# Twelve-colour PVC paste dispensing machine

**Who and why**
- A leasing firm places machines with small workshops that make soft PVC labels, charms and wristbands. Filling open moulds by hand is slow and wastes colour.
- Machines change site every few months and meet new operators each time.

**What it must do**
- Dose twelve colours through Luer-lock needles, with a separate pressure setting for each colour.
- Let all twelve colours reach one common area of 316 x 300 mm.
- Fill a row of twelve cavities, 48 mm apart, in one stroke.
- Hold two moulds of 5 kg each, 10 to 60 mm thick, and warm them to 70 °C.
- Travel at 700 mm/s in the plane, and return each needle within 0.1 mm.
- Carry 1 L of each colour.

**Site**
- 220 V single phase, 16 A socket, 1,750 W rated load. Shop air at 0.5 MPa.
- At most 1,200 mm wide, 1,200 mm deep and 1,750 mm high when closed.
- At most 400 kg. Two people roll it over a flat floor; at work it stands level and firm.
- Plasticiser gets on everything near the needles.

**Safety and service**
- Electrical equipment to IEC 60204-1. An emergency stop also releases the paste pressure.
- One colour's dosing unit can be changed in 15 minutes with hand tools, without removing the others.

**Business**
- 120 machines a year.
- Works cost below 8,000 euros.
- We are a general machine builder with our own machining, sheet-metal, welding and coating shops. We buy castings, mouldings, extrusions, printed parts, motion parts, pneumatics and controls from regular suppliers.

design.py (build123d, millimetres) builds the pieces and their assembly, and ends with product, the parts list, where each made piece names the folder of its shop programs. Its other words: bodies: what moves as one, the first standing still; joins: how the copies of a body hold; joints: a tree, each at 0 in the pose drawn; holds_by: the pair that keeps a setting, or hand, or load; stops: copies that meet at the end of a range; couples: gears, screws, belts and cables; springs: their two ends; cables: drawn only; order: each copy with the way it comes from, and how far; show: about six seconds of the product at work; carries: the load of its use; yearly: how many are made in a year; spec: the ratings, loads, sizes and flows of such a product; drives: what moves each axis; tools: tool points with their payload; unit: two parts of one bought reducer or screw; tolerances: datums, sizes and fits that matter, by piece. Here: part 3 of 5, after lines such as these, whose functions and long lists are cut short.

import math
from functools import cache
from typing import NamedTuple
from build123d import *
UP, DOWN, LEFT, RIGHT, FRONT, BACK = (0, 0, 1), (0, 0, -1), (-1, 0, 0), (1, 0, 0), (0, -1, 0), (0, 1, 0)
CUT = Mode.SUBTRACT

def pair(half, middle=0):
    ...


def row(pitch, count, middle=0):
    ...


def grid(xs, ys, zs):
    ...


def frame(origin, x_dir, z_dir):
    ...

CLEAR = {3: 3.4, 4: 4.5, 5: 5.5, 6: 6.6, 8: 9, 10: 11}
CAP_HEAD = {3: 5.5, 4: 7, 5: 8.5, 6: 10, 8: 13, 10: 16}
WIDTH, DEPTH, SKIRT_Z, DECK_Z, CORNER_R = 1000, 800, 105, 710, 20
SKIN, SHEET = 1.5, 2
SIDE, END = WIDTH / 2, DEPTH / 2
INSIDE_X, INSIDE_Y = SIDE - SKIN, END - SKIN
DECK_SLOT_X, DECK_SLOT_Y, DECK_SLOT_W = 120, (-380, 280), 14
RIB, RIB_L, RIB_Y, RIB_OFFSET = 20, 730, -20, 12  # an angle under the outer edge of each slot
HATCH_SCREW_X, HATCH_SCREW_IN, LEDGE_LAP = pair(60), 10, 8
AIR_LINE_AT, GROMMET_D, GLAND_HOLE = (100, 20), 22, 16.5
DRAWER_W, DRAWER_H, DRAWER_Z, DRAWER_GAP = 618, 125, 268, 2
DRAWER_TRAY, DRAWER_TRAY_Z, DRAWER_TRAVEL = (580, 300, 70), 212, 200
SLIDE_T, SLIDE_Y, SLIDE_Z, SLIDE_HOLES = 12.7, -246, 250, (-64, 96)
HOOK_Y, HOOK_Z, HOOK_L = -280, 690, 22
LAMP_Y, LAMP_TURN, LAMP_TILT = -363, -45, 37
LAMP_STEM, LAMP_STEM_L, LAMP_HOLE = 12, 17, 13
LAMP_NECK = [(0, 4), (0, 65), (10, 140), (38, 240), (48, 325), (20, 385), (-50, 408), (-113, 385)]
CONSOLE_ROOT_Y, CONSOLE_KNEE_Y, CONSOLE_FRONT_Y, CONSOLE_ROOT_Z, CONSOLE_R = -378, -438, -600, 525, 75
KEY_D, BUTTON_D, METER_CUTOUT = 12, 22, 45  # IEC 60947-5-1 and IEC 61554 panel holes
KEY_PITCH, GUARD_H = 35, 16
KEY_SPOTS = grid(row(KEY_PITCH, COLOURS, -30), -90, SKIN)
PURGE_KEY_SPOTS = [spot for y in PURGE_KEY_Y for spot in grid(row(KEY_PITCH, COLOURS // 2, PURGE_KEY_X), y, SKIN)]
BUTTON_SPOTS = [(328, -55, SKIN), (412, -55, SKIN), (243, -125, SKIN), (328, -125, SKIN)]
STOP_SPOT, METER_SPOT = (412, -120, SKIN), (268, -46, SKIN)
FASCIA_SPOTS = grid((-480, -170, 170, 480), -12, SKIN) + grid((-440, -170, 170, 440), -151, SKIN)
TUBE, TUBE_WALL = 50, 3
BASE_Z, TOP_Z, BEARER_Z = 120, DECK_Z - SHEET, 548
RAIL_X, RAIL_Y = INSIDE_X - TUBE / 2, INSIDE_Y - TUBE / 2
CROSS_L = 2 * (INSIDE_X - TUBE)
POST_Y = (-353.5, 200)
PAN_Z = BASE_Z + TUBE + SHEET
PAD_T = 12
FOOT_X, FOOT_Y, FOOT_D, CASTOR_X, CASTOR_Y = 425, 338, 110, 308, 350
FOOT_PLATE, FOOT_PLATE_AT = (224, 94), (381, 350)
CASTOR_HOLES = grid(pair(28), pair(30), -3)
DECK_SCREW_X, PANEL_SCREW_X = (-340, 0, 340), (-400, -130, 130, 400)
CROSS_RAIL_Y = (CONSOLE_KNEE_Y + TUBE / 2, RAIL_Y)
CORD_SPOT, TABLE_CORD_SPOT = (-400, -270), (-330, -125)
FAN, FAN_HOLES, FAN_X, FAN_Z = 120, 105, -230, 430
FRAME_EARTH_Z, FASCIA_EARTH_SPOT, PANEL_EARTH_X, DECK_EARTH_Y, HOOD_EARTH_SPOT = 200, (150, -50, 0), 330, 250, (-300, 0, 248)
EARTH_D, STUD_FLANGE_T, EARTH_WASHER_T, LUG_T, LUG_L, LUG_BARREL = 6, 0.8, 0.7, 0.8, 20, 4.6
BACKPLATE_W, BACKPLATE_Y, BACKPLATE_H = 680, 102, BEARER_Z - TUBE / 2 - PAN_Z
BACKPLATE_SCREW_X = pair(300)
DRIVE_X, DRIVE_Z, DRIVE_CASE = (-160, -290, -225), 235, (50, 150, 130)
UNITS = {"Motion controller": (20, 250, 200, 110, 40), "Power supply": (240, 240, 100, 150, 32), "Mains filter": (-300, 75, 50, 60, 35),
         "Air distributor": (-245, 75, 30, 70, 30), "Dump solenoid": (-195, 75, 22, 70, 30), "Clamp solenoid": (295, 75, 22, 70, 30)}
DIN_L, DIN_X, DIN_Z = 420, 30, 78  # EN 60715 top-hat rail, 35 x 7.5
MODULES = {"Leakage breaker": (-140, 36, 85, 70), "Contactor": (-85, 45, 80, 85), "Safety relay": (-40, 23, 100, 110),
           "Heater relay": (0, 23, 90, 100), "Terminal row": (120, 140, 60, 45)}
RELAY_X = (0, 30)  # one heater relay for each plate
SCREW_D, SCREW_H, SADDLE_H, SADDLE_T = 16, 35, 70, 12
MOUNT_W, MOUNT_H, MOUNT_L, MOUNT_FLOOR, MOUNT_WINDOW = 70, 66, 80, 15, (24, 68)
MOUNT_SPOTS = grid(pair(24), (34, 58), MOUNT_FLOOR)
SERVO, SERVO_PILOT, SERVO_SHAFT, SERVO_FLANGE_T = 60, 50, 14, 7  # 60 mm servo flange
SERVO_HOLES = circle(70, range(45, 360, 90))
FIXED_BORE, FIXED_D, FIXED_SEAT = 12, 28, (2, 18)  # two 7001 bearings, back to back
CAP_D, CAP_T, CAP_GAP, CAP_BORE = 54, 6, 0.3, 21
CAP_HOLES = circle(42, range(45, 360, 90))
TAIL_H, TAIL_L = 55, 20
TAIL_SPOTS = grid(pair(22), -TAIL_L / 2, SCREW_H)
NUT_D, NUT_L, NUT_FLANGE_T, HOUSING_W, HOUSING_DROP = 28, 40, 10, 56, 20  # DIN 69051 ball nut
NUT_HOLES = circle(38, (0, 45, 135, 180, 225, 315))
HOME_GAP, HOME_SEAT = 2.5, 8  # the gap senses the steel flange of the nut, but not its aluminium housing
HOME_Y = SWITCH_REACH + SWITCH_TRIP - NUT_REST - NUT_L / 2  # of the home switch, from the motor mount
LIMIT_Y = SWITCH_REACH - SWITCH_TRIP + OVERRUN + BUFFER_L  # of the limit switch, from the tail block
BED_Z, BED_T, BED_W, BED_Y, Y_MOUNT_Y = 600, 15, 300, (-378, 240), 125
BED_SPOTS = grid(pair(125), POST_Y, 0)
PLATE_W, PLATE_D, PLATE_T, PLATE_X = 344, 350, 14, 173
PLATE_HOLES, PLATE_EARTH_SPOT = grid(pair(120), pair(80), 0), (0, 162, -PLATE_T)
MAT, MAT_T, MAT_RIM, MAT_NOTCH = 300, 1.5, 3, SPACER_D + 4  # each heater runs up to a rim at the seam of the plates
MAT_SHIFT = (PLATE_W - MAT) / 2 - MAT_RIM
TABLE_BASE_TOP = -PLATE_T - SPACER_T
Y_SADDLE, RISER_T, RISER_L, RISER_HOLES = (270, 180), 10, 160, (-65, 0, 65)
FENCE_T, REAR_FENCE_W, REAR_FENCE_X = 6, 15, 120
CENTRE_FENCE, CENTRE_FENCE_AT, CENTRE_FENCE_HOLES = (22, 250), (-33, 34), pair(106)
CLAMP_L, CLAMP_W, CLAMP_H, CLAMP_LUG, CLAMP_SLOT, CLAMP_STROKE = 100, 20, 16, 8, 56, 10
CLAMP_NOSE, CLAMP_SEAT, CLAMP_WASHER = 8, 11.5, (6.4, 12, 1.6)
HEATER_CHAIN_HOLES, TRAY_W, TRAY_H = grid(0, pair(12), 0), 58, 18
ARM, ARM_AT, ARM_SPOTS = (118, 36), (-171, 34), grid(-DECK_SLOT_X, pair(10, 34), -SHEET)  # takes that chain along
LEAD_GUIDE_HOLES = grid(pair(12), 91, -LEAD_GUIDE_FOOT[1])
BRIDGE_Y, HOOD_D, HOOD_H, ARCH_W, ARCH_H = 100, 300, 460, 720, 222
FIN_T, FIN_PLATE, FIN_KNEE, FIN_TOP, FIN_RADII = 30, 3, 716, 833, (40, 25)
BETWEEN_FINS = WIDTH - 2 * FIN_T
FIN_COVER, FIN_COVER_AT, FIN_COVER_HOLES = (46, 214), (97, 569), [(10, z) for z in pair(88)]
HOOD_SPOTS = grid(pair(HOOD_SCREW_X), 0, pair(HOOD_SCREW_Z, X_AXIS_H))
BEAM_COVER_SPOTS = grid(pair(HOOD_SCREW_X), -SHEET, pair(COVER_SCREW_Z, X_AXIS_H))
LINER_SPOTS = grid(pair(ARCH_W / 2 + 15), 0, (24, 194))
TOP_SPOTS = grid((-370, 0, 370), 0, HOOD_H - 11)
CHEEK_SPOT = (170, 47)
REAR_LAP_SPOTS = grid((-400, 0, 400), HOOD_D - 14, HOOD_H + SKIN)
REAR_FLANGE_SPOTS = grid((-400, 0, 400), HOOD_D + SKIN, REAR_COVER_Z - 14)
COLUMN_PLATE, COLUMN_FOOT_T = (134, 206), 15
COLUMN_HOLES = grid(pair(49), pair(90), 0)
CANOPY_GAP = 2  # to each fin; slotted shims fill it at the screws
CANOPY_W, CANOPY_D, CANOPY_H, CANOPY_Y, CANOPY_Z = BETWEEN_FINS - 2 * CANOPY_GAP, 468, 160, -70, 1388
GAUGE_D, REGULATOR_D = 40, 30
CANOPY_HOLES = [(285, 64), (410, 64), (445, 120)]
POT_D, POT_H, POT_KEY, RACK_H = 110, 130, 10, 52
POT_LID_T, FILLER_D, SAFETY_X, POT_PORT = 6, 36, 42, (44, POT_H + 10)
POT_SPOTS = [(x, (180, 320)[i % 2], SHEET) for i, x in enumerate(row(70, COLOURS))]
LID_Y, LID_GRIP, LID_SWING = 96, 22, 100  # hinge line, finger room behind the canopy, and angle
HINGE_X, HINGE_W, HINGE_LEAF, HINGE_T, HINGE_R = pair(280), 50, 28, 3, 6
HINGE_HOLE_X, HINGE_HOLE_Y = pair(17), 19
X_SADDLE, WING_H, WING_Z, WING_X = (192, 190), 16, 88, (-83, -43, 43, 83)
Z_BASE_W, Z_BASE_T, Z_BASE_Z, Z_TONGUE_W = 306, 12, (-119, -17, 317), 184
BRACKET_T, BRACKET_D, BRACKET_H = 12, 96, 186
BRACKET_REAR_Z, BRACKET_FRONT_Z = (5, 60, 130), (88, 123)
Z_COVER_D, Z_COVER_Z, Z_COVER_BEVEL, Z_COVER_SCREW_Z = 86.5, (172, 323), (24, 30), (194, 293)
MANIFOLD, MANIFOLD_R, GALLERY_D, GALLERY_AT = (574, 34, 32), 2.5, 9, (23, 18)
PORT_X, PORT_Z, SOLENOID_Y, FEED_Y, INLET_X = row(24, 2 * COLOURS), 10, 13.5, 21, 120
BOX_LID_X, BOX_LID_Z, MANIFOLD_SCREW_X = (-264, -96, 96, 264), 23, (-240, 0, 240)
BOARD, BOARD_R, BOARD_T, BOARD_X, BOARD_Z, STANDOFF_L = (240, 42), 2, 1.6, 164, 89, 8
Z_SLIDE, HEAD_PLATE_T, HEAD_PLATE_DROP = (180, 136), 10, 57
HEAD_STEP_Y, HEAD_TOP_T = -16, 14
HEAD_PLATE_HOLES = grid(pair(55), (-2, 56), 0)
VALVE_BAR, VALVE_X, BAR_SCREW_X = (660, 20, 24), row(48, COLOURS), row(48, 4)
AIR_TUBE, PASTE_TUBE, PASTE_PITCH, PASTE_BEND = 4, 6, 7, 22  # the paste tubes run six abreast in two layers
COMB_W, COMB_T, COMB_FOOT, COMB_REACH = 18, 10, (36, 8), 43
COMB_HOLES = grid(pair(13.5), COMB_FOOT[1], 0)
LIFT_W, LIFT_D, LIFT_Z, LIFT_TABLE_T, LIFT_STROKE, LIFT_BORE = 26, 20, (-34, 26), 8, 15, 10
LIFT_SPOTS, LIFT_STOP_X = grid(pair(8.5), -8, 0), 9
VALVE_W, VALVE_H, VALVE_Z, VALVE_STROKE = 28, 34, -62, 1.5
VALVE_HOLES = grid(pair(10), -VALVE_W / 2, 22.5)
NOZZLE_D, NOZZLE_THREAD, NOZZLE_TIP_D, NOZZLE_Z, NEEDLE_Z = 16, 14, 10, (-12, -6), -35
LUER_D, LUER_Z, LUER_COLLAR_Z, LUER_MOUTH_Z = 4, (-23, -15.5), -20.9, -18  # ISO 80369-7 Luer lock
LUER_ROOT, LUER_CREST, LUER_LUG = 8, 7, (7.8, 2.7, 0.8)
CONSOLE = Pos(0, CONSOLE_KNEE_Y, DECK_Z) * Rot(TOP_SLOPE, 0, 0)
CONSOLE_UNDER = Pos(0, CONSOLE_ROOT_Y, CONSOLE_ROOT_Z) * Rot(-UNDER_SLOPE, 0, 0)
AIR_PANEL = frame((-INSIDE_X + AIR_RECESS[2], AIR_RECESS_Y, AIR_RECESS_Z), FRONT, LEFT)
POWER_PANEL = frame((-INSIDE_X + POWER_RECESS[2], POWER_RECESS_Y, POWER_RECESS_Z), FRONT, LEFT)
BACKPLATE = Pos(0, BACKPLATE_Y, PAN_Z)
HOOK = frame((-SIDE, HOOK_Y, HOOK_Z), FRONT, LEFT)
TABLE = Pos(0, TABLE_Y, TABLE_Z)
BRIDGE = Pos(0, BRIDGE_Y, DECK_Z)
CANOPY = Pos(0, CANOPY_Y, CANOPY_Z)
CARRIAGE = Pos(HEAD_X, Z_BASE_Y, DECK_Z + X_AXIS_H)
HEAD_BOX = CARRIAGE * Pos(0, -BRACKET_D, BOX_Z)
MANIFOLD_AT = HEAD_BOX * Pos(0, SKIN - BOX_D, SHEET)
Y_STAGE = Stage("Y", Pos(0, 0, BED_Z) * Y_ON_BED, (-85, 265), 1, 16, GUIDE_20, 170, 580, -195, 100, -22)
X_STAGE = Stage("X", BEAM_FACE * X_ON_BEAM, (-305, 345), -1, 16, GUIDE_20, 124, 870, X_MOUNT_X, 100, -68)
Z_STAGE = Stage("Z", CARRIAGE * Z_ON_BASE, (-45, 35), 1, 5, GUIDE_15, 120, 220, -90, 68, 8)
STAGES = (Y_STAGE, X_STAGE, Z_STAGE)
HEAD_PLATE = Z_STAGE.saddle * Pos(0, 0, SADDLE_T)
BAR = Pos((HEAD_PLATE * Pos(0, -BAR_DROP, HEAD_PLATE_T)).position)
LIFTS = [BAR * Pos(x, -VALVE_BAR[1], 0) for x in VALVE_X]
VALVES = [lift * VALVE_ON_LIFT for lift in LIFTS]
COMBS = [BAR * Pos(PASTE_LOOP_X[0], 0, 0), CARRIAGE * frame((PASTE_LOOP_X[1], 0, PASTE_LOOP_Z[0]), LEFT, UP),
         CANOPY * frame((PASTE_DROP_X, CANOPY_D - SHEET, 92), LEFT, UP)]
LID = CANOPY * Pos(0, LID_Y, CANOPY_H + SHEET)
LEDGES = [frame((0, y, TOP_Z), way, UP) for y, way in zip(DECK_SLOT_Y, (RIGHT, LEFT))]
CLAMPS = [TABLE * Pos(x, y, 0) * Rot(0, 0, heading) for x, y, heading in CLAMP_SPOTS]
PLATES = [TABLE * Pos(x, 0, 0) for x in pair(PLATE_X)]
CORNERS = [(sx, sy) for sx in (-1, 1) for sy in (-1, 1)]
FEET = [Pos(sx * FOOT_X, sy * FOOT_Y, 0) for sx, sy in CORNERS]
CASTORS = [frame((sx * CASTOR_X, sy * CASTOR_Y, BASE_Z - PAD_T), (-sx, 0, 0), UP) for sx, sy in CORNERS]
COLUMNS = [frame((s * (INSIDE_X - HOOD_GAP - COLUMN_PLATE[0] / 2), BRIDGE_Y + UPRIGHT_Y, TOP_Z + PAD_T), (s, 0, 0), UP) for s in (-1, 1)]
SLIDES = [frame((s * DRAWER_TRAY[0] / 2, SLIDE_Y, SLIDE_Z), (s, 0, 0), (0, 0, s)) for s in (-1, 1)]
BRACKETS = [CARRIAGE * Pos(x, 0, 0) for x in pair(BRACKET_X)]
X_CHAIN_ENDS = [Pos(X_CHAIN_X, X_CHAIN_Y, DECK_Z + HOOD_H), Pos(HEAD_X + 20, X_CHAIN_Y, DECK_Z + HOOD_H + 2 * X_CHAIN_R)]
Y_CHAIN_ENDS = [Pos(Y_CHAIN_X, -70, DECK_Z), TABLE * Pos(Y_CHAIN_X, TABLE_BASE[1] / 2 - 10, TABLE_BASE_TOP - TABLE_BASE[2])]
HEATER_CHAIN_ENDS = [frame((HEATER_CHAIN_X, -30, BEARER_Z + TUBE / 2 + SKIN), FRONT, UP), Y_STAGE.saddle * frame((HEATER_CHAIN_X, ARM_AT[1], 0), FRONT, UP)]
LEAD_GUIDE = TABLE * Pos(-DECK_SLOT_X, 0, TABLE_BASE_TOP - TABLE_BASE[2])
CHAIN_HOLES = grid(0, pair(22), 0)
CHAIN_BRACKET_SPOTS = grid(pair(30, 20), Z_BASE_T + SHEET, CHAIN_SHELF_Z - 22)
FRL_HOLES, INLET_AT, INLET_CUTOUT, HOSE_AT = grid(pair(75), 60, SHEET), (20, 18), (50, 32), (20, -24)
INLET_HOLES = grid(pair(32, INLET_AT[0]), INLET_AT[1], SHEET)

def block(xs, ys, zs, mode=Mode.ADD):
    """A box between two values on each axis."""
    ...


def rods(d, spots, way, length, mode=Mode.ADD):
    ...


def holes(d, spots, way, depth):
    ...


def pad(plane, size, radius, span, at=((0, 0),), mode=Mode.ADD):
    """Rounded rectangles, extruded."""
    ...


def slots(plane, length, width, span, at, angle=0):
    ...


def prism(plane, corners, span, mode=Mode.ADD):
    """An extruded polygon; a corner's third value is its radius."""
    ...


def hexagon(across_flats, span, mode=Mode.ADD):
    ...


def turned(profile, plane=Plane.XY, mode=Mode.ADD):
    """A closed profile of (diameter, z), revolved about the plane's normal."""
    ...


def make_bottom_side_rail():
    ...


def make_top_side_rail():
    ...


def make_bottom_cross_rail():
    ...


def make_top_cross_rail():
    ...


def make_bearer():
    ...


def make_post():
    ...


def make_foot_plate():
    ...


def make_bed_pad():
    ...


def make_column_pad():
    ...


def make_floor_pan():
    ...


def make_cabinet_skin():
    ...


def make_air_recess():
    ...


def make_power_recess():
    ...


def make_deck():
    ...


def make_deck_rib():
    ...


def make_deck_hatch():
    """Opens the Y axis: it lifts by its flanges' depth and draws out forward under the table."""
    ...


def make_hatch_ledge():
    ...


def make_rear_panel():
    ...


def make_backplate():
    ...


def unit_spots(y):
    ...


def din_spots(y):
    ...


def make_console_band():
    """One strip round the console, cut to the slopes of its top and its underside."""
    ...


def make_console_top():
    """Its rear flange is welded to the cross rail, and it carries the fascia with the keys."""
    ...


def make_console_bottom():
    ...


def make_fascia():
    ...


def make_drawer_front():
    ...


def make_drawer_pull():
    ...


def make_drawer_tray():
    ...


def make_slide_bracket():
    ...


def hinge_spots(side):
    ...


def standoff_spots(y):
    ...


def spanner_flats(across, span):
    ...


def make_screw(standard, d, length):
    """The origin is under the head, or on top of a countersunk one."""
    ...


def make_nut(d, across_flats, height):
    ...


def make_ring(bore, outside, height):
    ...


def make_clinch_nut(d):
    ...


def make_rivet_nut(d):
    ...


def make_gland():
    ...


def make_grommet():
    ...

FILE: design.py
# ---------------------------------------------------------------- bought: air parts


def make_lift_body():
    """A slide cylinder with a spring return; its back lies on y = 0."""
    low, top = LIFT_Z
    with BuildPart() as body:
        pad(Plane.XY, (LIFT_W, LIFT_D), 1.5, LIFT_Z, at=[(0, -LIFT_D / 2)])
        prism(Plane.XY, [(-3, -LIFT_D), (3, -LIFT_D), (5, -LIFT_D - 3), (-5, -LIFT_D - 3)], (low, top - 8))
        holes(LIFT_BORE, [(0, -LIFT_D / 2, top - 30 - LIFT_STROKE - 6)], UP, LIFT_STROKE + 6)
        holes(4.06, [(0, -LIFT_D / 2, low)], UP, 20)
        holes(5, [(0, -LIFT_D / 2, top)], DOWN, 6)
        holes(1.5, [(0, -LIFT_D / 2, top)], DOWN, 31)
        holes(CLEAR[4], LIFT_SPOTS, BACK, LIFT_D)
        holes(CAP_HEAD[4] + 0.4, LIFT_SPOTS, FRONT, LIFT_D)
        rods(3, [(LIFT_STOP_X, -LIFT_D / 2, low)], DOWN, 8 + LIFT_STROKE)  # the stroke screw, by which each needle is levelled
        rods(5.5, [(LIFT_STOP_X, -LIFT_D / 2, low - 8 - LIFT_STROKE)], DOWN, 3)
    return body.part


def lift_threads():
    return [(x, -LIFT_D - LIFT_TABLE_T, VALVE_Z + z) for x, _, z in VALVE_HOLES]


def make_lift_table():
    low, top = LIFT_Z
    face, piston = -LIFT_D - LIFT_TABLE_T, top - 30
    with BuildPart() as table:
        block(pair(LIFT_W / 2), (face, -LIFT_D - 0.2), (low - 8, top - 8))
        prism(Plane.XY, [(-2.9, -LIFT_D - 0.2), (2.9, -LIFT_D - 0.2), (3.18, -LIFT_D - 0.2), (5.08, -LIFT_D - 3.04), (-5.08, -LIFT_D - 3.04), (-3.18, -LIFT_D - 0.2)],
              (low - 1, top), CUT)
        block(pair(LIFT_W / 2), (face, -4), (low - 8, low - 2))
        rods(4, [(0, -LIFT_D / 2, low - 2)], UP, piston - low)
        rods(LIFT_BORE - 0.06, [(0, -LIFT_D / 2, piston)], DOWN, 6)
        holes(3, lift_threads(), BACK, 6.5)
        holes(CAP_HEAD[4] + 0.4, LIFT_SPOTS, FRONT, LIFT_D + LIFT_TABLE_T)
        holes(CLEAR[3], [(LIFT_STOP_X, -LIFT_D / 2, low)], DOWN, 8)
    return table.part


def luer_d(z):
    return LUER_D + 0.06 * (z - LUER_Z[0])


def make_luer_adapter():
    """A 6 % cone inside a threaded collar (ISO 80369-7), on an M5 stub."""
    (tip, root), top, flank = LUER_Z, NOZZLE_Z[0], LUER_MOUTH_Z - LUER_LUG[2]
    with BuildPart() as adapter:
        turned([(2, tip), (LUER_D, tip), (luer_d(root), root), (LUER_ROOT, root), (LUER_ROOT, flank), (LUER_CREST, flank), (LUER_CREST, LUER_COLLAR_Z),
                (NOZZLE_TIP_D, LUER_COLLAR_Z), (NOZZLE_TIP_D, top), (5, top), (5, top + 4), (2, top + 4)])
        for side in (-1, 1):
            block(pair(1.5), (side * 3, side * LUER_ROOT / 2), (LUER_COLLAR_Z, flank), CUT)
        spanner_flats(9, (top - 3, top))
    return adapter.part


def make_needle():
    """Its two lugs run in the thread of the collar, which wedges the hub on the cone."""
    tip, mouth, (across, width, thick) = LUER_Z[0], LUER_MOUTH_Z, LUER_LUG
    with BuildPart() as needle:
        turned([(6, mouth), (across, mouth), (across, mouth - thick), (6, mouth - thick)])
        block(pair(across), pair(width / 2), (tip, mouth), Mode.INTERSECT)
        turned([(luer_d(mouth), mouth), (6.5, mouth), (6.5, tip - 2), (4, tip - 5), (1, tip - 5), (1, NEEDLE_Z), (0.7, NEEDLE_Z), (0.7, tip - 3), (3.9, tip - 1), (LUER_D, tip)])
    return needle.part


def make_solenoid():  # a 3/2 valve that screws into the manifold
    with BuildPart() as valve:
        turned([(0, -4), (5, -4), (5, 0), (12, 0), (12, 1.5), (18, 1.5), (18, 0), (20, 0), (20, 32), (17, 35), (6, 35), (6, 38), (0, 38)])
        holes(2, [(0, 0, -4)], UP, 10)
    return valve.part


def make_clamp_cylinder():
    with BuildPart() as barrel:
        turned([(4.06, CLAMP_LUG), (CLAMP_NOSE, CLAMP_LUG), (CLAMP_NOSE, 0), (14, 0), (14, -10), (11, -10), (11, -52), (14, -52), (14, -66), (9, -66), (9, -80), (4, -80), (4, -72),
                (0, -72), (0, -30), (10, -30), (10, -24 + CLAMP_STROKE), (4.06, -24 + CLAMP_STROKE)])
    return barrel.part


def make_clamp_rod():
    with BuildPart() as rod:
        turned([(0, -30), (9.94, -30), (9.94, -24), (4, -24), (4, CLAMP_LUG + 4), (8, CLAMP_LUG + 4), (8, CLAMP_LUG + 10), (0, CLAMP_LUG + 10)])
    return rod.part


def make_gauge():
    with BuildPart() as case:
        turned([(0, -22), (GAUGE_D, -22), (GAUGE_D, 0), (46, 0), (46, 3), (43, 6), (37, 6), (34, 2), (35, 2), (35, 1), (0, 1)])
        rods(4, [(0, 0, 1)], UP, 2.5)
        prism(Plane.XY.rotated((0, 0, 60)), [(-8, -1.2), (13, -0.4), (13, 0.4), (-8, 1.2)], (2.4, 3))  # pointer
        rods(9, [(0, 0, -22)], DOWN, 18)
        rods(8, [(0, 0, -35)], FRONT, 16)
    return case.part


def make_gauge_dial():
    with BuildPart() as dial:
        turned([(4, 1), (35, 1), (35, 2), (4, 2)])
        with PolarLocations(14.5, 7, -45, 270, endpoint=True):
            block(pair(2), pair(0.4), (1.7, 2), CUT)
    return dial.part


def make_regulator():
    with BuildPart() as body:
        turned([(0, -SHEET), (REGULATOR_D, -SHEET), (REGULATOR_D, 10), (22, 10), (22, 13), (26, 13), (25, 37), (22, 40), (0, 40)])
        with PolarLocations(13.4, 10):
            holes(3, [(0, 0, 16)], UP, 24)
        pad(Plane.XY, (40, 40), 5, (-48, -SHEET))
        rods(14, [(-28, 0, -25)], RIGHT, 56)
        for side in (-1, 1):
            holes(8, [(side * 28, 0, -25)], (-side, 0, 0), 12)  # the supply passes through to the next
        rods(9, [(0, 0, -35)], BACK, 28)
        rods(9, [(0, 0, -48)], DOWN, 10)
    return body.part


def make_regulator_nut():
    with BuildPart() as nut:
        turned([(REGULATOR_D, 0), (38, 0), (38, 3), (36, 10), (REGULATOR_D, 10)])
        with PolarLocations(19.5, 8):
            holes(4, [(0, 0, 3)], UP, 7)
    return nut.part


def make_pot():
    """One litre, filled where it stands through the cap in its lid; air enters in front, paste leaves behind, and a key stops it turning."""
    port_y, port_z = POT_PORT
    with BuildPart() as pot:
        turned([(0, 0), (POT_D - 4, 0), (POT_D, 2), (POT_D, POT_H - 14), (POT_D + 6, POT_H - 14), (POT_D + 6, POT_H), (0, POT_H)])
        block(pair(POT_KEY / 2), pair(POT_KEY / 2, POT_D / 2), pair(10, RACK_H))
        holes(POT_D - 5, [(0, 0, 3)], UP, POT_H - 3 - POT_LID_T)
        holes(FILLER_D, [(0, 0, POT_H)], DOWN, POT_LID_T)
        holes(10, [(SAFETY_X, 0, POT_H)], DOWN, POT_LID_T)
        rods(6, [(0, 30, 6)], UP, POT_H - 6)
        for side, mouth, depth in ((-1, 5, 6), (1, PASTE_TUBE, 15)):
            rods(9, [(0, side * 30, POT_H)], UP, 14)
            rods(mouth + 5, [(0, side * 24, port_z)], (0, side, 0), port_y - 24)
            holes(mouth, [(0, side * port_y, port_z)], (0, -side, 0), depth)
            holes(3, [(0, side * port_y, port_z)], (0, -side, 0), 17)
            holes(4, [(0, side * 30, port_z)], DOWN, POT_H + 5)
    return pot.part


def make_filler_cap():
    with BuildPart() as cap:
        turned([(0, -POT_LID_T), (FILLER_D, -POT_LID_T), (FILLER_D, 0), (44, 0), (44, 8), (0, 8)])
        pad(Plane.XY, (42, 8), 3, (8, 24))
    return cap.part


def make_safety_valve():
    with BuildPart() as valve:
        hexagon(14, (0, 6))
        rods(10, [(0, 0, 0)], DOWN, POT_LID_T)
        turned([(0, 6), (12, 6), (12, 19), (4, 19), (4, 22), (10, 22), (10, 25), (0, 25)])
        holes(3, [(-6, 0, 11)], RIGHT, 12)
    return valve.part


def make_vent_valve():  # on the air inlet of a pot: a quarter turn shuts off the regulator and lets the pot down
    with BuildPart() as valve:
        rods(14, [(0, 0, 0)], FRONT, 24)
        rods(12, [(0, -10, 0)], UP, 9)
        pad(Plane.XY, (4, 18), 1.5, (9, 15), at=[(0, -10)])
        rods(5, [(0, 0, 0)], BACK, 4)
        holes(AIR_TUBE, [(0, -24, 0)], BACK, 10)
        holes(2.5, [(0, -24, 0)], BACK, 28)
    return valve.part


def make_air_unit():
    """Filter-regulator and mist separator on one bracket: x runs forward, y up and z out of the recess."""
    with BuildPart() as unit:
        block(pair(85), (50, 70), (0, 3))
        block((-25, 55), (20, 70), (0, 35))
        pad(Plane.XY, (100, 42), 5, (30, 72), at=[(15, 33)])
        rods(34, [(-10, 54, 51)], BACK, 46)
        rods(18, [(40, 54, 51)], BACK, 22)
        holes(CLEAR[4], [(x, y, 0) for x, y, _ in FRL_HOLES], UP, 3)
    return unit.part


def make_air_bowl():
    with BuildPart() as bowl:
        turned([(0, 0), (36, 0), (36, 72), (26, 88), (8, 90), (8, 104), (0, 104)])
        with PolarLocations(18.5, 8):
            holes(5, [(0, 0, 40)], UP, 34)
    return bowl.part


def make_air_gauge():
    with BuildPart() as gauge:
        turned([(0, 0), (12, 0), (12, 10), (46, 10), (46, 32), (42, 32), (42, 29), (0, 29)])
    return gauge.part


def make_air_cock():
    """The slide valve at the inlet, and an elbow that turns the plug for the shop's hose (Euro 7.2) out of the recess."""
    with BuildPart() as cock:
        turned([(0, 0), (14, 0), (14, 5), (26, 5), (28, 12), (26, 26), (14, 26), (14, 36), (0, 36)])
        pad(Plane.XY, (18, 18), 3, (36, 54))
        turned([(0, 9), (14, 9), (14, 19), (12, 19), (12, 27), (9, 28), (9, 31), (12, 32), (11, 41), (7.2, 41), (7.2, 13), (0, 13)], Plane((0, 0, 45), z_dir=RIGHT))
    return cock.part


# ---------------------------------------------------------------- bought: electrical parts and fittings


def make_unit(width, height, depth):  # a case with two lugs and a row of plugs, its back on y = 0
    with BuildPart() as unit:
        block(pair(width / 2), (0, depth), pair(height / 2))
        block(pair(min(width / 2, 12)), (0, 3), pair(height / 2 + 13))
        holes(CLEAR[4], grid(0, 0, pair(height / 2 + 7)), BACK, 3)
        pad(Plane.XZ, (width * 0.7, height / 6), 1, (-depth - 10, -depth), at=grid(0, row(height / 3, 3), 0))
    return unit.part


def make_din_rail():
    with BuildPart() as rail:
        for ys, zs in (((0, 1), pair(13.5)), ((0, 7.5), (12.5, 13.5)), ((0, 7.5), (-13.5, -12.5)), ((6.5, 7.5), (12.5, 17.5)), ((6.5, 7.5), (-17.5, -12.5))):
            block(pair(DIN_L / 2), ys, zs)
        holes(CLEAR[4], grid(pair(DIN_L / 2 - 12), 0, 0), BACK, 1)
    return rail.part


def make_module(width, height, depth):  # clips on the top-hat rail
    with BuildPart() as module:
        block(pair(width / 2), (4, 0.65 * depth), pair(height / 2))
        block(pair(width / 2), (4, depth), pair(22))
        block(pair(width / 2), (4, 7.5), pair(17.5), CUT)
        for side in (-1, 1):
            prism(Plane.YZ, [(4, side * 17.5), (6, side * 17), (6.5, side * 17), (6.5, side * 17.5)], pair(width / 2))  # barb
            for z in (17.5, 20):
                block(pair(width / 2), (4 if z > 18 else 7.5, 22), (side * z, side * (z - 1)), CUT)  # frees the latch
    return module.part


def make_fan():
    with BuildPart() as fan:
        pad(Plane.XY, (FAN, FAN), 6, (0, 25))
        turned([(44, 0), (FAN - 6, 0), (FAN - 6, 25), (44, 25)], mode=CUT)
        with PolarLocations(0, 7):
            block((20, FAN / 2 - 2), pair(3), (3, 22))
        holes(4, grid(pair(FAN_HOLES / 2), pair(FAN_HOLES / 2), 0), UP, 12)
    return fan.part


def make_mains_inlet():
    """IEC 60320 C20 inlet with isolating switch, and the plug in it."""
    with BuildPart() as inlet:
        pad(Plane.XY, (74, 36), 5, (0, 3))
        pad(Plane.XY, [size - 0.6 for size in INLET_CUTOUT], 2, (-28, 0))
        pad(Plane.XY, (12, 20), 1, (3, 8), at=[(-16, 0)])
        pad(Plane.XY, (32, 24), 4, (3, 36), at=[(9, 0)])
        turned([(0, 36), (16, 36), (10, 62), (0, 62)], Plane((9, 0, 0)))
        holes(CLEAR[3], grid(pair(INLET_HOLES[1][0] - INLET_AT[0]), 0, 0), UP, 3)
    return inlet.part


def make_earth_stud():
    with BuildPart() as stud:
        turned([(0, 0), (EARTH_D + 1.5, 0), (EARTH_D + 1.5, STUD_FLANGE_T), (EARTH_D, STUD_FLANGE_T), (EARTH_D, 11.5), (EARTH_D - 1, 12), (0, 12)])
    return stud.part


def make_clinch_stud():
    with BuildPart() as stud:
        turned([(0, 0), (EARTH_D, 0), (EARTH_D, 11.4), (EARTH_D - 1.2, 12), (0, 12)])
    return stud.part


def make_earth_lug():  # a ring terminal with its barrel along x
    with BuildPart() as lug:
        rods(2 * EARTH_D, [(0, 0, 0)], UP, LUG_T)
        block((0, 12), pair(2), (0, LUG_T))
        rods(LUG_BARREL, [(10, 0, LUG_BARREL / 2 + 0.1)], RIGHT, LUG_L - 10)
        holes(EARTH_D + 0.4, [(0, 0, 0)], UP, LUG_T)
    return lug.part


def make_heater():
    """Notched round the spacers from both sides, so that it fits either plate."""
    x, y, _ = PLATE_HOLES[-1]
    reach = MAT / 2 + MAT_SHIFT - x + MAT_NOTCH / 2
    with BuildPart() as mat:
        pad(Plane.XY, (MAT, MAT), 8, (-MAT_T, 0))
        slots(Plane.XY, 2 * reach, MAT_NOTCH, (-MAT_T, 0), grid(pair(MAT / 2), pair(y), 0))
        block(pair(12), (103, 135), (-7, 0))  # leads, probe and cut-out
    return mat.part


def make_key():
    with BuildPart() as key:
        turned([(0, -24), (8, -24), (8, -16), (KEY_D, -16), (KEY_D, 0), (14, 0), (13, 1.5), (9, 1.5), (9, 3), (0, 3)])
    return key.part


def make_button_body():
    with BuildPart() as body:
        turned([(0, -48), (21, -48), (21, -14), (BUTTON_D, -14), (BUTTON_D, 0), (31, 0), (29, GUARD_H), (0, GUARD_H)])
    return body.part


def make_button_cap():
    with BuildPart() as cap:
        turned([(0, GUARD_H), (26, GUARD_H), (26, 19), (23, 21), (0, 21)])
    return cap.part


def make_stop_mushroom():
    with BuildPart() as cap:
        turned([(0, GUARD_H), (20, GUARD_H), (20, 20), (40, 22), (40, 32), (34, 37), (0, 39)])
    return cap.part


def make_meter():
    half = METER_CUTOUT / 2 - 0.2
    with BuildPart() as meter:
        pad(Plane.XY, (48, 48), 2, (0, 5))
        pad(Plane.XY, (40, 40), 1, (4, 5), mode=CUT)
        pad(Plane.XY, (2 * half, 2 * half), 1, (-70, 0))
        prism(Plane.XZ, [(-half - 0.7, -SKIN), (-half, -8), (half, -8), (half + 0.7, -SKIN)], pair(6))
    return meter.part


def make_pane(size, radius, span, at=((0, 0),)):
    with BuildPart() as pane:
        pad(Plane.XY, size, radius, span, at)
    return pane.part


def make_hook():
    with BuildPart() as peg:
        turned([(0, -14), (5, -14), (6, -13.5), (6, HOOK_L), (10, HOOK_L), (10, HOOK_L + 3), (0, HOOK_L + 3)])
        hexagon(10, (0, 4))
    return peg.part


def make_pendant():
    """Hangs by its eye: y is up, z out from the cabinet."""
    with BuildPart() as case:
        outline = [(-20, 14, 12), (-50, -14, 14), (-50, -106, 12), (-37, -122, 10), (-36, -218, 12), (36, -218, 12), (37, -122, 10), (50, -106, 12), (50, -14, 14), (20, 14, 12)]
        prism(Plane.XY, outline, (0, 38))
        fillet(case.faces().sort_by(Axis.Z)[-1].edges(), 3)
        block(pair(50), (-12, 14), (0, 8), CUT)
        block(pair(50), (-12, 14), (20, 38), CUT)
        holes(11, [(0, -2.5, 0)], UP, 38)
        turned([(0, 0), (18, 0), (10, 26), (0, 26)], Plane((0, -218, 20), z_dir=FRONT))
    return case.part


def make_pendant_face():
    with BuildPart() as face:
        pad(Plane.XY, (86, 90), 10, (38, 40), at=[(0, -63)])
        pad(Plane.XY, (62, 112), 6, (38, 40), at=[(0, -156)])
        pad(Plane.XY, (66, 58), 2, (39, 40), at=[(0, -58)], mode=CUT)
    return face.part


def make_pendant_keys():
    with BuildPart() as keys:
        pad(Plane.XY, (56, 94), 3, (40, 40.4), at=[(0, -162)])
        pad(Plane.XY, (10, 9), 2, (40.4, 42), at=grid(row(13, 4), row(13, 7, -162), 0))
    return keys.part


def lamp_head_plane():
    x, z = LAMP_NECK[-1]
    return Plane((x, 0, z), x_dir=BACK, z_dir=(-math.cos(math.radians(LAMP_TILT)), 0, -math.sin(math.radians(LAMP_TILT))))


def make_lamp_neck():
    with BuildPart() as neck:
        with BuildLine() as path:
            Spline(*[(x, 0, z) for x, z in LAMP_NECK], tangents=[UP, lamp_head_plane().z_dir])
        with BuildSketch(Plane.XY.offset(LAMP_NECK[0][1])):
            Circle(9)
        sweep(path=path.line)
        turned([(6, -LAMP_STEM_L), (LAMP_STEM, -LAMP_STEM_L), (LAMP_STEM, 0), (26, 0), (24, 5), (0, 5), (0, 0), (6, 0)])
    return neck.part


def make_lamp_head():
    with BuildPart() as head:
        turned([(0, 0), (26, 0), (34, 5), (34, 48), (28, 53), (50, 58), (58, 66), (58, 134), (62, 136), (62, 162), (54, 162), (54, 156), (0, 156)], lamp_head_plane())
        for z in row(14, 4, 100):
            turned([(54, z - 2), (60, z - 2), (60, z + 2), (54, z + 2)], lamp_head_plane(), CUT)  # cooling ribs
    return head.part


def make_lamp_lens():
    with BuildPart() as lens:
        turned([(0, 156), (54, 156), (54, 160), (0, 160)], lamp_head_plane())
    return lens.part


def make_foot():
    with BuildPart() as foot:
        turned([(0, 10), (FOOT_D, 10), (FOOT_D, 17), (FOOT_D - 14, 24), (40, 36), (16, 38), (16, 139), (14, 140), (0, 140)])
        hexagon(24, (38, 50))
    return foot.part


def make_foot_pad():
    with BuildPart() as sole:
        turned([(0, 0), (FOOT_D - 4, 0), (FOOT_D, 2), (FOOT_D, 10), (0, 10)])
    return sole.part


def make_castor_fork():
    with BuildPart() as fork:
        pad(Plane.XY, (76, 82), 6, (-3, 0))
        rods(52, [(0, 0, -3)], DOWN, 14)
        prism(Plane.XZ, [(-36, -17), (-36, -76, 8), (-12, -80, 8), (24, -30), (24, -17)], pair(20))
        block(pair(60), pair(17), (-100, -22), CUT)
        rods(10, [(-22, -23, -65.5)], BACK, 46)
        holes(CLEAR[8], CASTOR_HOLES, UP, 3)
    return fork.part


def make_castor_wheel():
    with BuildPart() as wheel:
        turned([(10, -16), (69, -16), (75, -12), (75, 12), (69, 16), (10, 16)], Plane((-22, 0, -65.5), z_dir=BACK))
    return wheel.part


def make_hinge_leaf(side):
    """Half a torque hinge, whose pin lies on x: side -1 is the fixed leaf with pin and outer knuckles, 1 the moving one with its stop."""
    x, face, outer, middle = HINGE_W / 2, HINGE_T - HINGE_R, HINGE_R + 0.5, HINGE_W / 5
    knuckles = [pair(middle - 0.1)] if side > 0 else [(-x, -middle), (middle, x)]
    with BuildPart() as leaf:
        block(pair(x), (side * outer, side * HINGE_LEAF), (-HINGE_R, face))
        for start, end in knuckles:
            rods(2 * HINGE_R - 1, [(start, 0, 0)], RIGHT, end - start)
            block((start, end), (0, side * outer), (-HINGE_R, face))
        holes(CLEAR[4], grid(HINGE_HOLE_X, side * HINGE_HOLE_Y, face), DOWN, HINGE_T)
        if side > 0:
            with Locations(Rot(-LID_SWING, 0, 0)):
                block(knuckles[0], (-10, 0), (face, 0))
            holes(6.04, [(-x, 0, 0)], RIGHT, HINGE_W)
        else:
            rods(6, [(-x, 0, 0)], RIGHT, HINGE_W)
    return leaf.part


def make_slide_channel():
    with BuildPart() as channel:
        block((2, SLIDE_T), pair(150), pair(17.5))
        block((3.95, 8.65), pair(150), pair(13.05), CUT)
        block((0, 4), pair(150), pair(9.1), CUT)
        block((8.6, 10.7), (135 - DRAWER_TRAVEL, 145), (5.9, 10.1), CUT)
        holes(4, grid(SLIDE_T, SLIDE_HOLES, 0), LEFT, 4.1)
    return channel.part


def make_slide_runner():
    with BuildPart() as runner:
        block((0, 4), pair(150), pair(9))
        block((4, 8.6), pair(150), pair(13))
        block((8.6, 10.6), (135, 145), (6, 10))
        holes(4, grid(0, SLIDE_HOLES, 0), RIGHT, 7)
    return runner.part


# ---------------------------------------------------------------- screws


def driven(places, spots, way):
    """Where screws sit that are driven along way at these spots of each place."""
    places = places if isinstance(places, (list, tuple)) else [places]
    return [place * Location(Plane(spot, z_dir=-Vector(way))) for place in places for spot in spots]


def on_rails(stage):
    return driven(stage.rails, grid(0, stage.rail_holes, stage.guide.web), DOWN)


def on_blocks(stage):
    return driven(stage.saddle, stage.block_holes(SADDLE_T - stage.guide.screw - 0.5), DOWN)


def either_side(place, x, ys, zs, outward=False):
    """Screws in the left and the right wall of something."""
    return [seat for side in (-1, 1) for seat in driven(place, grid(side * x, ys, zs), (side if outward else -side, 0, 0))]


ORIGIN = Location()
NUTS = [stage.line * Pos(0, 0, stage.nut_y) for stage in STAGES]
REAR_FENCES = [plate * Pos(0, (PLATE_D - REAR_FENCE_W) / 2, 0) for plate in PLATES]
CENTRE_FENCE_PLACE = TABLE * Pos(*CENTRE_FENCE_AT, 0)
SOCKET, BUTTON_HEAD, COUNTERSUNK = "ISO4762", "ISO7380", "ISO10642"
SCREWS = {
    "Castor screw": (SOCKET, 8, 12, driven(CASTORS, CASTOR_HOLES, UP)),
    "Panel screw": (BUTTON_HEAD, 5, 12, driven([Pos(0, END, z) for z in (BASE_Z + TUBE / 2, TOP_Z - TUBE / 2)], grid(PANEL_SCREW_X, 0, 0), FRONT)),
    "Fan screw": (BUTTON_HEAD, 4, 12, driven(ORIGIN, grid(pair(FAN_HOLES / 2, FAN_X), END, pair(FAN_HOLES / 2, FAN_Z)), FRONT)),
    "Deck screw": (BUTTON_HEAD, 4, 12, driven([Pos(0, y, DECK_Z) for y in CROSS_RAIL_Y], grid(DECK_SCREW_X, 0, 0), DOWN)),
    "Hatch screw": (BUTTON_HEAD, 4, 8, driven(LEDGES, grid(HATCH_SCREW_X, HATCH_SCREW_IN, SHEET), DOWN)),
    "Fascia screw": (BUTTON_HEAD, 4, 8, driven(CONSOLE, FASCIA_SPOTS, DOWN)),
    "Air unit screw": (BUTTON_HEAD, 4, 8, driven(AIR_PANEL, [(x, y, z + 3) for x, y, z in FRL_HOLES], DOWN)),
    "Inlet screw": (BUTTON_HEAD, 3, 8, driven(POWER_PANEL, [(x, y, z + 3) for x, y, z in INLET_HOLES], DOWN)),
    "Unit screw": (BUTTON_HEAD, 4, 8, driven(BACKPLATE, unit_spots(3), FRONT)),
    "DIN rail screw": (BUTTON_HEAD, 4, 6, driven(BACKPLATE, din_spots(1), FRONT)),
    "Backplate foot screw": (BUTTON_HEAD, 4, 8, driven(BACKPLATE, grid(BACKPLATE_SCREW_X, 18, SHEET), DOWN)),
    "Backplate top screw": (BUTTON_HEAD, 5, 12, driven(BACKPLATE, grid(BACKPLATE_SCREW_X, POST_Y[1] - BACKPLATE_Y, BACKPLATE_H - SHEET), UP)),
    "Channel screw": (BUTTON_HEAD, 4, 6, driven(SLIDES, grid(SLIDE_T + SHEET, SLIDE_HOLES, 0), LEFT)),
    "Runner screw": (BUTTON_HEAD, 4, 6, driven(SLIDES, grid(-SKIN, SLIDE_HOLES, 0), RIGHT)),
    "Bed screw": (SOCKET, 10, 25, driven(Pos(0, 0, BED_Z), BED_SPOTS, DOWN)),
    "Column screw": (SOCKET, 10, 25, driven(COLUMNS, [(x, y, COLUMN_FOOT_T) for x, y, _ in COLUMN_HOLES], DOWN)),
    "Y rail screw": (SOCKET, 5, 20, on_rails(Y_STAGE)),
    "X rail screw": (SOCKET, 5, 20, on_rails(X_STAGE)),
    "Z rail screw": (SOCKET, 4, 55, on_rails(Z_STAGE)),
    "Y block screw": (SOCKET, 5, 12, on_blocks(Y_STAGE)),
    "X block screw": (SOCKET, 5, 12, on_blocks(X_STAGE)),
    "Z block screw": (SOCKET, 4, 12, on_blocks(Z_STAGE)),
    "Mount screw": (SOCKET, 6, 20, driven([stage.base for stage in STAGES], MOUNT_SPOTS, DOWN)),
    "Tail screw": (SOCKET, 6, 40, driven([stage.tail for stage in STAGES], TAIL_SPOTS, DOWN)),
    "Home screw": (SOCKET, 3, 10, driven([stage.base for stage in STAGES], [(0, HOME_Y, HOME_SEAT)], DOWN)),
    "Limit screw": (SOCKET, 3, 10, driven([stage.tail for stage in STAGES], [(0, LIMIT_Y, HOME_SEAT)], DOWN)),
    "Bearing cap screw": (SOCKET, 4, 16, driven([stage.line for stage in STAGES], [(x, y, -CAP_GAP - CAP_T) for x, y in CAP_HOLES], UP)),
    "Servo screw": (SOCKET, 5, 16, driven([stage.line for stage in STAGES], [(x, y, MOUNT_L + SERVO_FLANGE_T) for x, y in SERVO_HOLES], DOWN)),
    "Nut screw": (SOCKET, 5, 20, driven(NUTS, [(x, y, -NUT_L / 2 - NUT_FLANGE_T) for x, y in NUT_HOLES], UP)),
    "Housing screw": (SOCKET, 6, 16, [seat for stage in STAGES for seat in driven(stage.saddle, stage.housing_holes(SADDLE_T - 6.5), DOWN)]),
    "Riser foot screw": (SOCKET, 5, 16, driven(Y_STAGE.saddle, grid(pair(DECK_SLOT_X), RISER_HOLES, 5.5), UP)),
    "Riser top screw": (COUNTERSUNK, 5, 20, driven(TABLE, grid(pair(DECK_SLOT_X), RISER_HOLES, TABLE_BASE_TOP), DOWN)),
    "Earth screw": (SOCKET, EARTH_D, 8, driven([plate * Pos(PLATE_EARTH_SPOT) for plate in PLATES], [(0, 0, -EARTH_WASHER_T - LUG_T)], UP)),
    "Rear fence screw": (COUNTERSUNK, 4, 12, driven(REAR_FENCES, grid(pair(REAR_FENCE_X), 0, FENCE_T), DOWN)),
    "Centre fence screw": (COUNTERSUNK, 4, 12, driven(CENTRE_FENCE_PLACE, grid(0, CENTRE_FENCE_HOLES, FENCE_T), DOWN)),
    "Clamp screw": (SOCKET, 6, 20, driven(CLAMPS, [(0, 0, CLAMP_SEAT + CLAMP_WASHER[2])], DOWN)),
    "Y chain screw": (BUTTON_HEAD, 4, 8, driven(Y_CHAIN_ENDS[0], [(0, 0, 2)], DOWN) + driven(Y_CHAIN_ENDS[1], [(0, 0, -2)], UP)),
    "Heater chain screw": (BUTTON_HEAD, 4, 8, driven(HEATER_CHAIN_ENDS, [(x, y, 3) for x, y, _ in HEATER_CHAIN_HOLES], DOWN)),
    "Chain arm screw": (BUTTON_HEAD, 4, 12, driven(Y_STAGE.saddle, ARM_SPOTS, UP)),
    "Lead guide screw": (BUTTON_HEAD, 4, 12, driven(LEAD_GUIDE, LEAD_GUIDE_HOLES, UP)),
    "X chain screw": (BUTTON_HEAD, 4, 8, driven(X_CHAIN_ENDS, [(x, y, 3) for x, y, _ in CHAIN_HOLES], DOWN)),
    "Hood screw": (BUTTON_HEAD, 4, 12, driven(BRIDGE, HOOD_SPOTS, BACK)),
    "Liner screw": (BUTTON_HEAD, 4, 8, driven(BRIDGE, LINER_SPOTS, BACK)),
    "Beam top screw": (BUTTON_HEAD, 4, 8, driven(BRIDGE, TOP_SPOTS, BACK)),
    "Beam cover screw": (BUTTON_HEAD, 4, 8, driven(BRIDGE, BEAM_COVER_SPOTS, BACK)),
    "Cheek screw": (BUTTON_HEAD, 5, 10, either_side(BRIDGE, SIDE, *CHEEK_SPOT)),
    "Fin cover screw": (BUTTON_HEAD, 4, 8, [seat for side in (-1, 1) for seat in
                                           driven(BRIDGE * Pos(side * (BETWEEN_FINS / 2 - SKIN), *FIN_COVER_AT), [(0, *spot) for spot in FIN_COVER_HOLES], (side, 0, 0))]),
    "Rear lap screw": (BUTTON_HEAD, 4, 8, driven(BRIDGE, REAR_LAP_SPOTS, DOWN)),
    "Rear flange screw": (BUTTON_HEAD, 4, 8, driven(BRIDGE, REAR_FLANGE_SPOTS, FRONT)),
    "Canopy screw": (SOCKET, 6, 12, [seat for side in (-1, 1) for seat in
                                    driven(CANOPY, [(side * (CANOPY_W / 2 - SHEET), y, z) for y, z in CANOPY_HOLES], (side, 0, 0))]),

    "Hinge screw": (BUTTON_HEAD, 4, 8, driven(LID * Pos(0, 0, HINGE_T), hinge_spots(-1) + hinge_spots(1), DOWN)),
    "Comb screw": (BUTTON_HEAD, 4, 16, driven(COMBS, COMB_HOLES, FRONT)),
    "Wing screw": (SOCKET, 6, 30, driven(CARRIAGE, grid(WING_X, 6.5, pair(WING_Z)), BACK)),
    "Bracket screw": (SOCKET, 5, 16, driven(BRACKETS, grid(0, Z_BASE_T - 5.5, BRACKET_REAR_Z), FRONT)),
    "Chain bracket screw": (BUTTON_HEAD, 4, 8, driven(CARRIAGE, CHAIN_BRACKET_SPOTS, FRONT)),
    "Z cover screw": (BUTTON_HEAD, 4, 8, either_side(CARRIAGE, Z_BASE_W / 2 + SKIN, Z_BASE_T / 2, Z_COVER_SCREW_Z)),
    "Box screw": (BUTTON_HEAD, 5, 10, driven(BRACKETS, grid(0, -BRACKET_D - SHEET, BRACKET_FRONT_Z), BACK)),
    "Board screw": (BUTTON_HEAD, 3, 8, driven(HEAD_BOX, standoff_spots(-STANDOFF_L - BOARD_T), BACK)),
    "Manifold screw": (BUTTON_HEAD, 4, 8, driven(MANIFOLD_AT, grid(MANIFOLD_SCREW_X, SOLENOID_Y, -SHEET), UP)),
    "Box lid screw": (BUTTON_HEAD, 4, 8, driven(MANIFOLD_AT, grid(BOX_LID_X, -SKIN, BOX_LID_Z), BACK)),
    "Head plate screw": (COUNTERSUNK, 6, 25, driven(HEAD_PLATE, [(x, y, HEAD_TOP_T) for x, y, _ in HEAD_PLATE_HOLES], DOWN)),
    "Bar screw": (SOCKET, 5, 20, driven(BAR, grid(BAR_SCREW_X, HEAD_PLATE_T, 0), FRONT)),
    "Lift screw": (SOCKET, 4, 16, driven(LIFTS, LIFT_SPOTS, BACK)),
    "Valve screw": (SOCKET, 3, 30, driven(VALVES, [(x, y + 3, z) for x, y, z in VALVE_HOLES], BACK)),
}


class Nut(NamedTuple):
    """A nut that is set in a thin wall: clinched in sheet, riveted in tube."""
    kind: str
    d: int
    host: str
    place: Location


def nuts_for(kind, screw, grip, *hosts):
    """The hosts share the screws in order; None has threads of its own. grip is what lies between the head and the face that takes the nut."""
    _, d, _, places = SCREWS[screw]
    seat = Pos(0, 0, -grip) * Rot(180 if kind == "Clinch" else 0, 0, 0)
    return [Nut(kind, d, host, place * seat) for i, place in enumerate(places) if (host := hosts[i * len(hosts) // len(places)])]


SET_NUTS = [
    *nuts_for("Rivet", "Panel screw", SKIN, "Bottom cross rail-2", "Top cross rail-2"),
    *nuts_for("Rivet", "Deck screw", SHEET, "Top cross rail-1", "Top cross rail-2"),
    *nuts_for("Rivet", "Backplate top screw", SHEET, "Bearer-2"),
    Nut("Rivet", 6, "Top side rail-1", HOOK * Pos(0, 0, -SKIN)),
    *nuts_for("Clinch", "Fascia screw", SKIN + SHEET, "Console top-1"),
    *nuts_for("Clinch", "Air unit screw", 3 + SHEET, "Air recess-1"),
    *nuts_for("Clinch", "Inlet screw", 3 + SHEET, "Power recess-1"),
    *nuts_for("Clinch", "Unit screw", 3 + SHEET, "Backplate-1"),
    *nuts_for("Clinch", "DIN rail screw", 1 + SHEET, "Backplate-1"),
    *nuts_for("Clinch", "Backplate foot screw", 2 * SHEET, "Floor pan-1"),
    *nuts_for("Clinch", "Y chain screw", 2 + SHEET, "Deck-1", None),
    *nuts_for("Clinch", "X chain screw", 3 + SHEET, "Beam top-1", "Chain bracket-1"),
    *nuts_for("Clinch", "Liner screw", 2 * SHEET, "Arch liner-1"),
    *nuts_for("Clinch", "Beam top screw", 2 * SHEET, "Beam top-1"),
    *nuts_for("Clinch", "Beam cover screw", 2 * SHEET, "Portal front-1"),
    *nuts_for("Clinch", "Rear lap screw", SKIN + SHEET, "Beam top-1"),
    *nuts_for("Clinch", "Rear flange screw", SKIN + SHEET, "Portal rear-1"),
    *nuts_for("Clinch", "Canopy screw", SHEET + CANOPY_GAP + FIN_PLATE, "Fin plate-1", "Fin plate-2"),
    *nuts_for("Clinch", "Fin cover screw", SKIN + FIN_PLATE, "Fin plate-1", "Fin plate-2"),
    *nuts_for("Clinch", "Hinge screw", HINGE_T + SHEET, "Canopy top-1", "Canopy lid-1"),
    *nuts_for("Clinch", "Comb screw", COMB_FOOT[1] + SHEET, None, None, "Canopy back-1"),
    *nuts_for("Clinch", "Hatch screw", 2 * SHEET, "Hatch ledge-1", "Hatch ledge-2"),
    *nuts_for("Clinch", "Heater chain screw", 3 + SKIN, "Chain tray-1", None),
    *nuts_for("Clinch", "Heater chain screw", 3 + SHEET, None, "Chain arm-1"),
]


def nuts_of(kind, d):
    return [nut for nut in SET_NUTS if (nut.kind, nut.d) == (kind, d)]


def set_nuts(kind, d):
    return laid(make_clinch_nut(d) if kind == "Clinch" else make_rivet_nut(d), [nut.place for nut in nuts_of(kind, d)])


def screws(name):
    *size, places = SCREWS[name]
    return laid(make_screw(*size), places)


def laid(piece, places):
    return [place * piece for place in places]


def shifted(place, spots):
    return [place * Pos(spot) for spot in spots]


def per_stage(offset):
    return [stage.line * Pos(0, 0, offset(stage) if callable(offset) else offset) for stage in STAGES]


def unit(name):
    x, z, *case = UNITS[name]
    return BACKPLATE * Pos(x, 0, z) * make_unit(*case)


def module(name):
    x, *case = MODULES[name]
    return BACKPLATE * Pos(x, 0, DIN_Z) * make_module(*case)


def tail_end(stage):
    return stage.tail_y - TAIL_L


SERVO_L, BRAKE_SERVO_L, FIXED_W = 112, 150, FIXED_SEAT[1] - FIXED_SEAT[0]
DRAWER_FRONT = Pos(0, -END, DRAWER_Z)
AIR_UNIT = AIR_PANEL * Pos(0, 0, SHEET)
BUTTONS = shifted(CONSOLE, BUTTON_SPOTS)
STOP_BUTTON, METER = shifted(CONSOLE, (STOP_SPOT, METER_SPOT))
KEYS, PURGE_KEYS = shifted(CONSOLE, KEY_SPOTS), shifted(CONSOLE, PURGE_KEY_SPOTS)
GLANDS = [Pos(*CORD_SPOT, PAN_Z), POWER_PANEL * Pos(*HOSE_AT, SHEET)]
MAINS_INLET = POWER_PANEL * Pos(*INLET_AT, SHEET)
FAN_PLACE = frame((FAN_X, INSIDE_Y, FAN_Z), RIGHT, FRONT)
MANIFOLD_INLET = MANIFOLD_AT * frame((INLET_X, MANIFOLD[1], GALLERY_AT[1]), RIGHT, BACK)
POTS = shifted(CANOPY, POT_SPOTS)
RIBS = [frame((side * (DECK_SLOT_X + RIB_OFFSET), RIB_Y, TOP_Z), (side, 0, 0), UP) for side in (-1, 1)]
PLATE_SEATS = [plate * Pos(x, y, TABLE_BASE_TOP) for plate in PLATES for x, y, _ in PLATE_HOLES]
VENT_VALVES = [pot * Pos(0, -POT_PORT[0], POT_PORT[1]) for pot in POTS]
WELD_STUDS = {"Post-4": frame((CROSS_L / 2, POST_Y[1], FRAME_EARTH_Z), BACK, LEFT),
              "Fascia-1": CONSOLE * frame(FASCIA_EARTH_SPOT, RIGHT, DOWN),
              "Deck rib-2": RIBS[1] * frame((SHEET, DECK_EARTH_Y - RIB_Y, -12), BACK, RIGHT)}
CLINCH_STUDS = {"Rear panel-1": frame((PANEL_EARTH_X, END, FRAME_EARTH_Z), UP, FRONT),
                "Portal rear-1": BRIDGE * Pos(0, HOOD_D, 0) * frame(HOOD_EARTH_SPOT, LEFT, FRONT)}
EARTHED = [*WELD_STUDS, *CLINCH_STUDS]
STUDS = len(EARTHED)
EARTH_SEATS = [*[stud * Pos(0, 0, STUD_FLANGE_T) for stud in WELD_STUDS.values()],
               *[stud * Pos(0, 0, thick) for stud, thick in zip(CLINCH_STUDS.values(), (SKIN, SHEET))],
               *[plate * frame(PLATE_EARTH_SPOT, way, DOWN) for plate, way in zip(PLATES, (RIGHT, LEFT))]]
EARTH_LUGS = [seat * Pos(0, 0, EARTH_WASHER_T) for seat in EARTH_SEATS]

if __name__ == "__main__":
    assembly = Compound(children=[
        *laid(make_bottom_side_rail(), shifted(ORIGIN, grid(pair(RAIL_X), 0, BASE_Z + TUBE / 2))),  # Bottom side rail
        *laid(make_bottom_cross_rail(), shifted(ORIGIN, grid(0, pair(RAIL_Y), BASE_Z + TUBE / 2))),  # Bottom cross rail
        *laid(make_post(), shifted(ORIGIN, grid(pair(RAIL_X), POST_Y, BASE_Z + TUBE))),  # Post
        *laid(make_bearer(), shifted(ORIGIN, grid(0, POST_Y, BEARER_Z))),  # Bearer
        *laid(make_top_side_rail(), shifted(ORIGIN, grid(pair(RAIL_X), 0, TOP_Z - TUBE / 2))),  # Top side rail
        *laid(make_top_cross_rail(), shifted(ORIGIN, grid(0, CROSS_RAIL_Y, TOP_Z - TUBE / 2))),  # Top cross rail
        *laid(make_foot_plate(), [frame((sx * FOOT_PLATE_AT[0], sy * FOOT_PLATE_AT[1], BASE_Z - PAD_T / 2), (sx, 0, 0), (0, 0, sx * sy)) for sx, sy in CORNERS]),  # Foot plate
        *laid(make_bed_pad(), shifted(ORIGIN, grid(0, POST_Y, BEARER_Z + TUBE / 2))),  # Bed pad
        *laid(make_column_pad(), COLUMNS),  # Column pad
        Pos(0, 0, PAN_Z) * make_floor_pan(),  # Floor pan-1
        ORIGIN * make_cabinet_skin(),  # Cabinet skin-1
        AIR_PANEL * make_air_recess(),  # Air recess-1
        POWER_PANEL * make_power_recess(),  # Power recess-1
        Pos(0, CONSOLE_ROOT_Y, CONSOLE_ROOT_Z) * make_console_band(),  # Console band-1
        CONSOLE_UNDER * make_console_bottom(),  # Console bottom-1
        CONSOLE * make_console_top(),  # Console top-1
        CONSOLE * make_fascia(),  # Fascia-1
        Pos(0, 0, DECK_Z) * make_deck(),  # Deck-1
        *laid(make_deck_rib(), RIBS),  # Deck rib
        Pos(0, 0, DECK_Z) * make_deck_hatch(),  # Deck hatch-1
        *laid(make_hatch_ledge(), LEDGES),  # Hatch ledge
        Pos(0, INSIDE_Y, 0) * make_rear_panel(),  # Rear panel-1
        *laid(make_foot(), FEET),  # Foot
        *laid(make_foot_pad(), FEET),  # Foot pad
        *laid(make_nut(16, 24, 14.8), [foot * Pos(0, 0, BASE_Z - PAD_T - 14.8) for foot in FEET]),  # Foot nut
        *laid(make_castor_fork(), CASTORS),  # Castor fork
        *laid(make_castor_wheel(), CASTORS),  # Castor wheel
        DRAWER_FRONT * make_drawer_front(),  # Drawer front-1
        DRAWER_FRONT * Pos(0, SKIN, DRAWER_H / 2) * make_drawer_pull(),  # Drawer pull-1
        Pos(0, DRAWER_TRAY[1] / 2 - INSIDE_Y, DRAWER_TRAY_Z) * make_drawer_tray(),  # Drawer tray-1
        *laid(make_slide_bracket(), [frame((s * (DRAWER_TRAY[0] / 2 + SLIDE_T), SLIDE_Y + sum(SLIDE_HOLES) / 2, PAN_Z), (s, 0, 0), UP) for s in (-1, 1)]),  # Slide bracket
        *laid(make_slide_channel(), SLIDES),  # Slide channel
        *laid(make_slide_runner(), SLIDES),  # Slide runner
        BACKPLATE * make_backplate(),  # Backplate-1
        *laid(make_unit(*DRIVE_CASE), shifted(BACKPLATE, grid(DRIVE_X, 0, DRIVE_Z))),  # Servo drive
        unit("Motion controller"),  # Motion controller-1
        unit("Power supply"),  # Power supply-1
        unit("Mains filter"),  # Mains filter-1
        unit("Air distributor"),  # Air distributor-1
        unit("Dump solenoid"),  # Dump solenoid-1
        unit("Clamp solenoid"),  # Clamp solenoid-1
        BACKPLATE * Pos(DIN_X, 0, DIN_Z) * make_din_rail(),  # DIN rail-1
        module("Leakage breaker"),  # Leakage breaker-1
        module("Contactor"),  # Contactor-1
        module("Safety relay"),  # Safety relay-1
        *laid(make_module(*MODULES["Heater relay"][1:]), shifted(BACKPLATE, grid(RELAY_X, 0, DIN_Z))),  # Heater relay
        module("Terminal row"),  # Terminal row-1
        FAN_PLACE * make_fan(),  # Fan-1
        MAINS_INLET * make_mains_inlet(),  # Mains inlet-1
        *laid(make_earth_stud(), WELD_STUDS.values()),  # Earth stud
        *laid(make_clinch_stud(), CLINCH_STUDS.values()),  # Earth clinch stud
        *laid(make_ring(EARTH_D + 0.4, 11, EARTH_WASHER_T), EARTH_SEATS),  # Earth lock washer
        *laid(make_earth_lug(), EARTH_LUGS),  # Earth lug
        *laid(make_nut(EARTH_D, 10, 5.2), [lug * Pos(0, 0, LUG_T) for lug in EARTH_LUGS[:STUDS]]),  # Earth nut
        *laid(make_gland(), GLANDS),  # Gland
        *laid(make_nut(16, 22, 5), [gland * Pos(0, 0, -SHEET - 5) for gland in GLANDS]),  # Gland nut
        *laid(make_grommet(), [Pos(*TABLE_CORD_SPOT, DECK_Z), AIR_UNIT * Pos(*AIR_LINE_AT, 0)]),  # Grommet
        AIR_UNIT * make_air_unit(),  # Air unit-1
        *laid(make_air_bowl(), [AIR_UNIT * frame((x, 12, 51), RIGHT, BACK) * Rot(180, 0, 0) for x in (-10, 40)]),  # Air bowl
        AIR_UNIT * Pos(-10, 33, 72) * make_air_gauge(),  # Air gauge-1
        AIR_UNIT * Pos(-10, 33, 100) * make_gauge_dial(),  # Air gauge dial-1
        AIR_UNIT * frame((-35, 40, 51), UP, LEFT) * make_air_cock(),  # Air cock-1
        *laid(make_key(), KEYS),  # Colour key
        *laid(make_key(), PURGE_KEYS),  # Purge key
        *laid(make_nut(KEY_D, 14, 2.5), [key * Pos(0, 0, -SKIN - 2.5) for key in KEYS + PURGE_KEYS]),  # Key nut
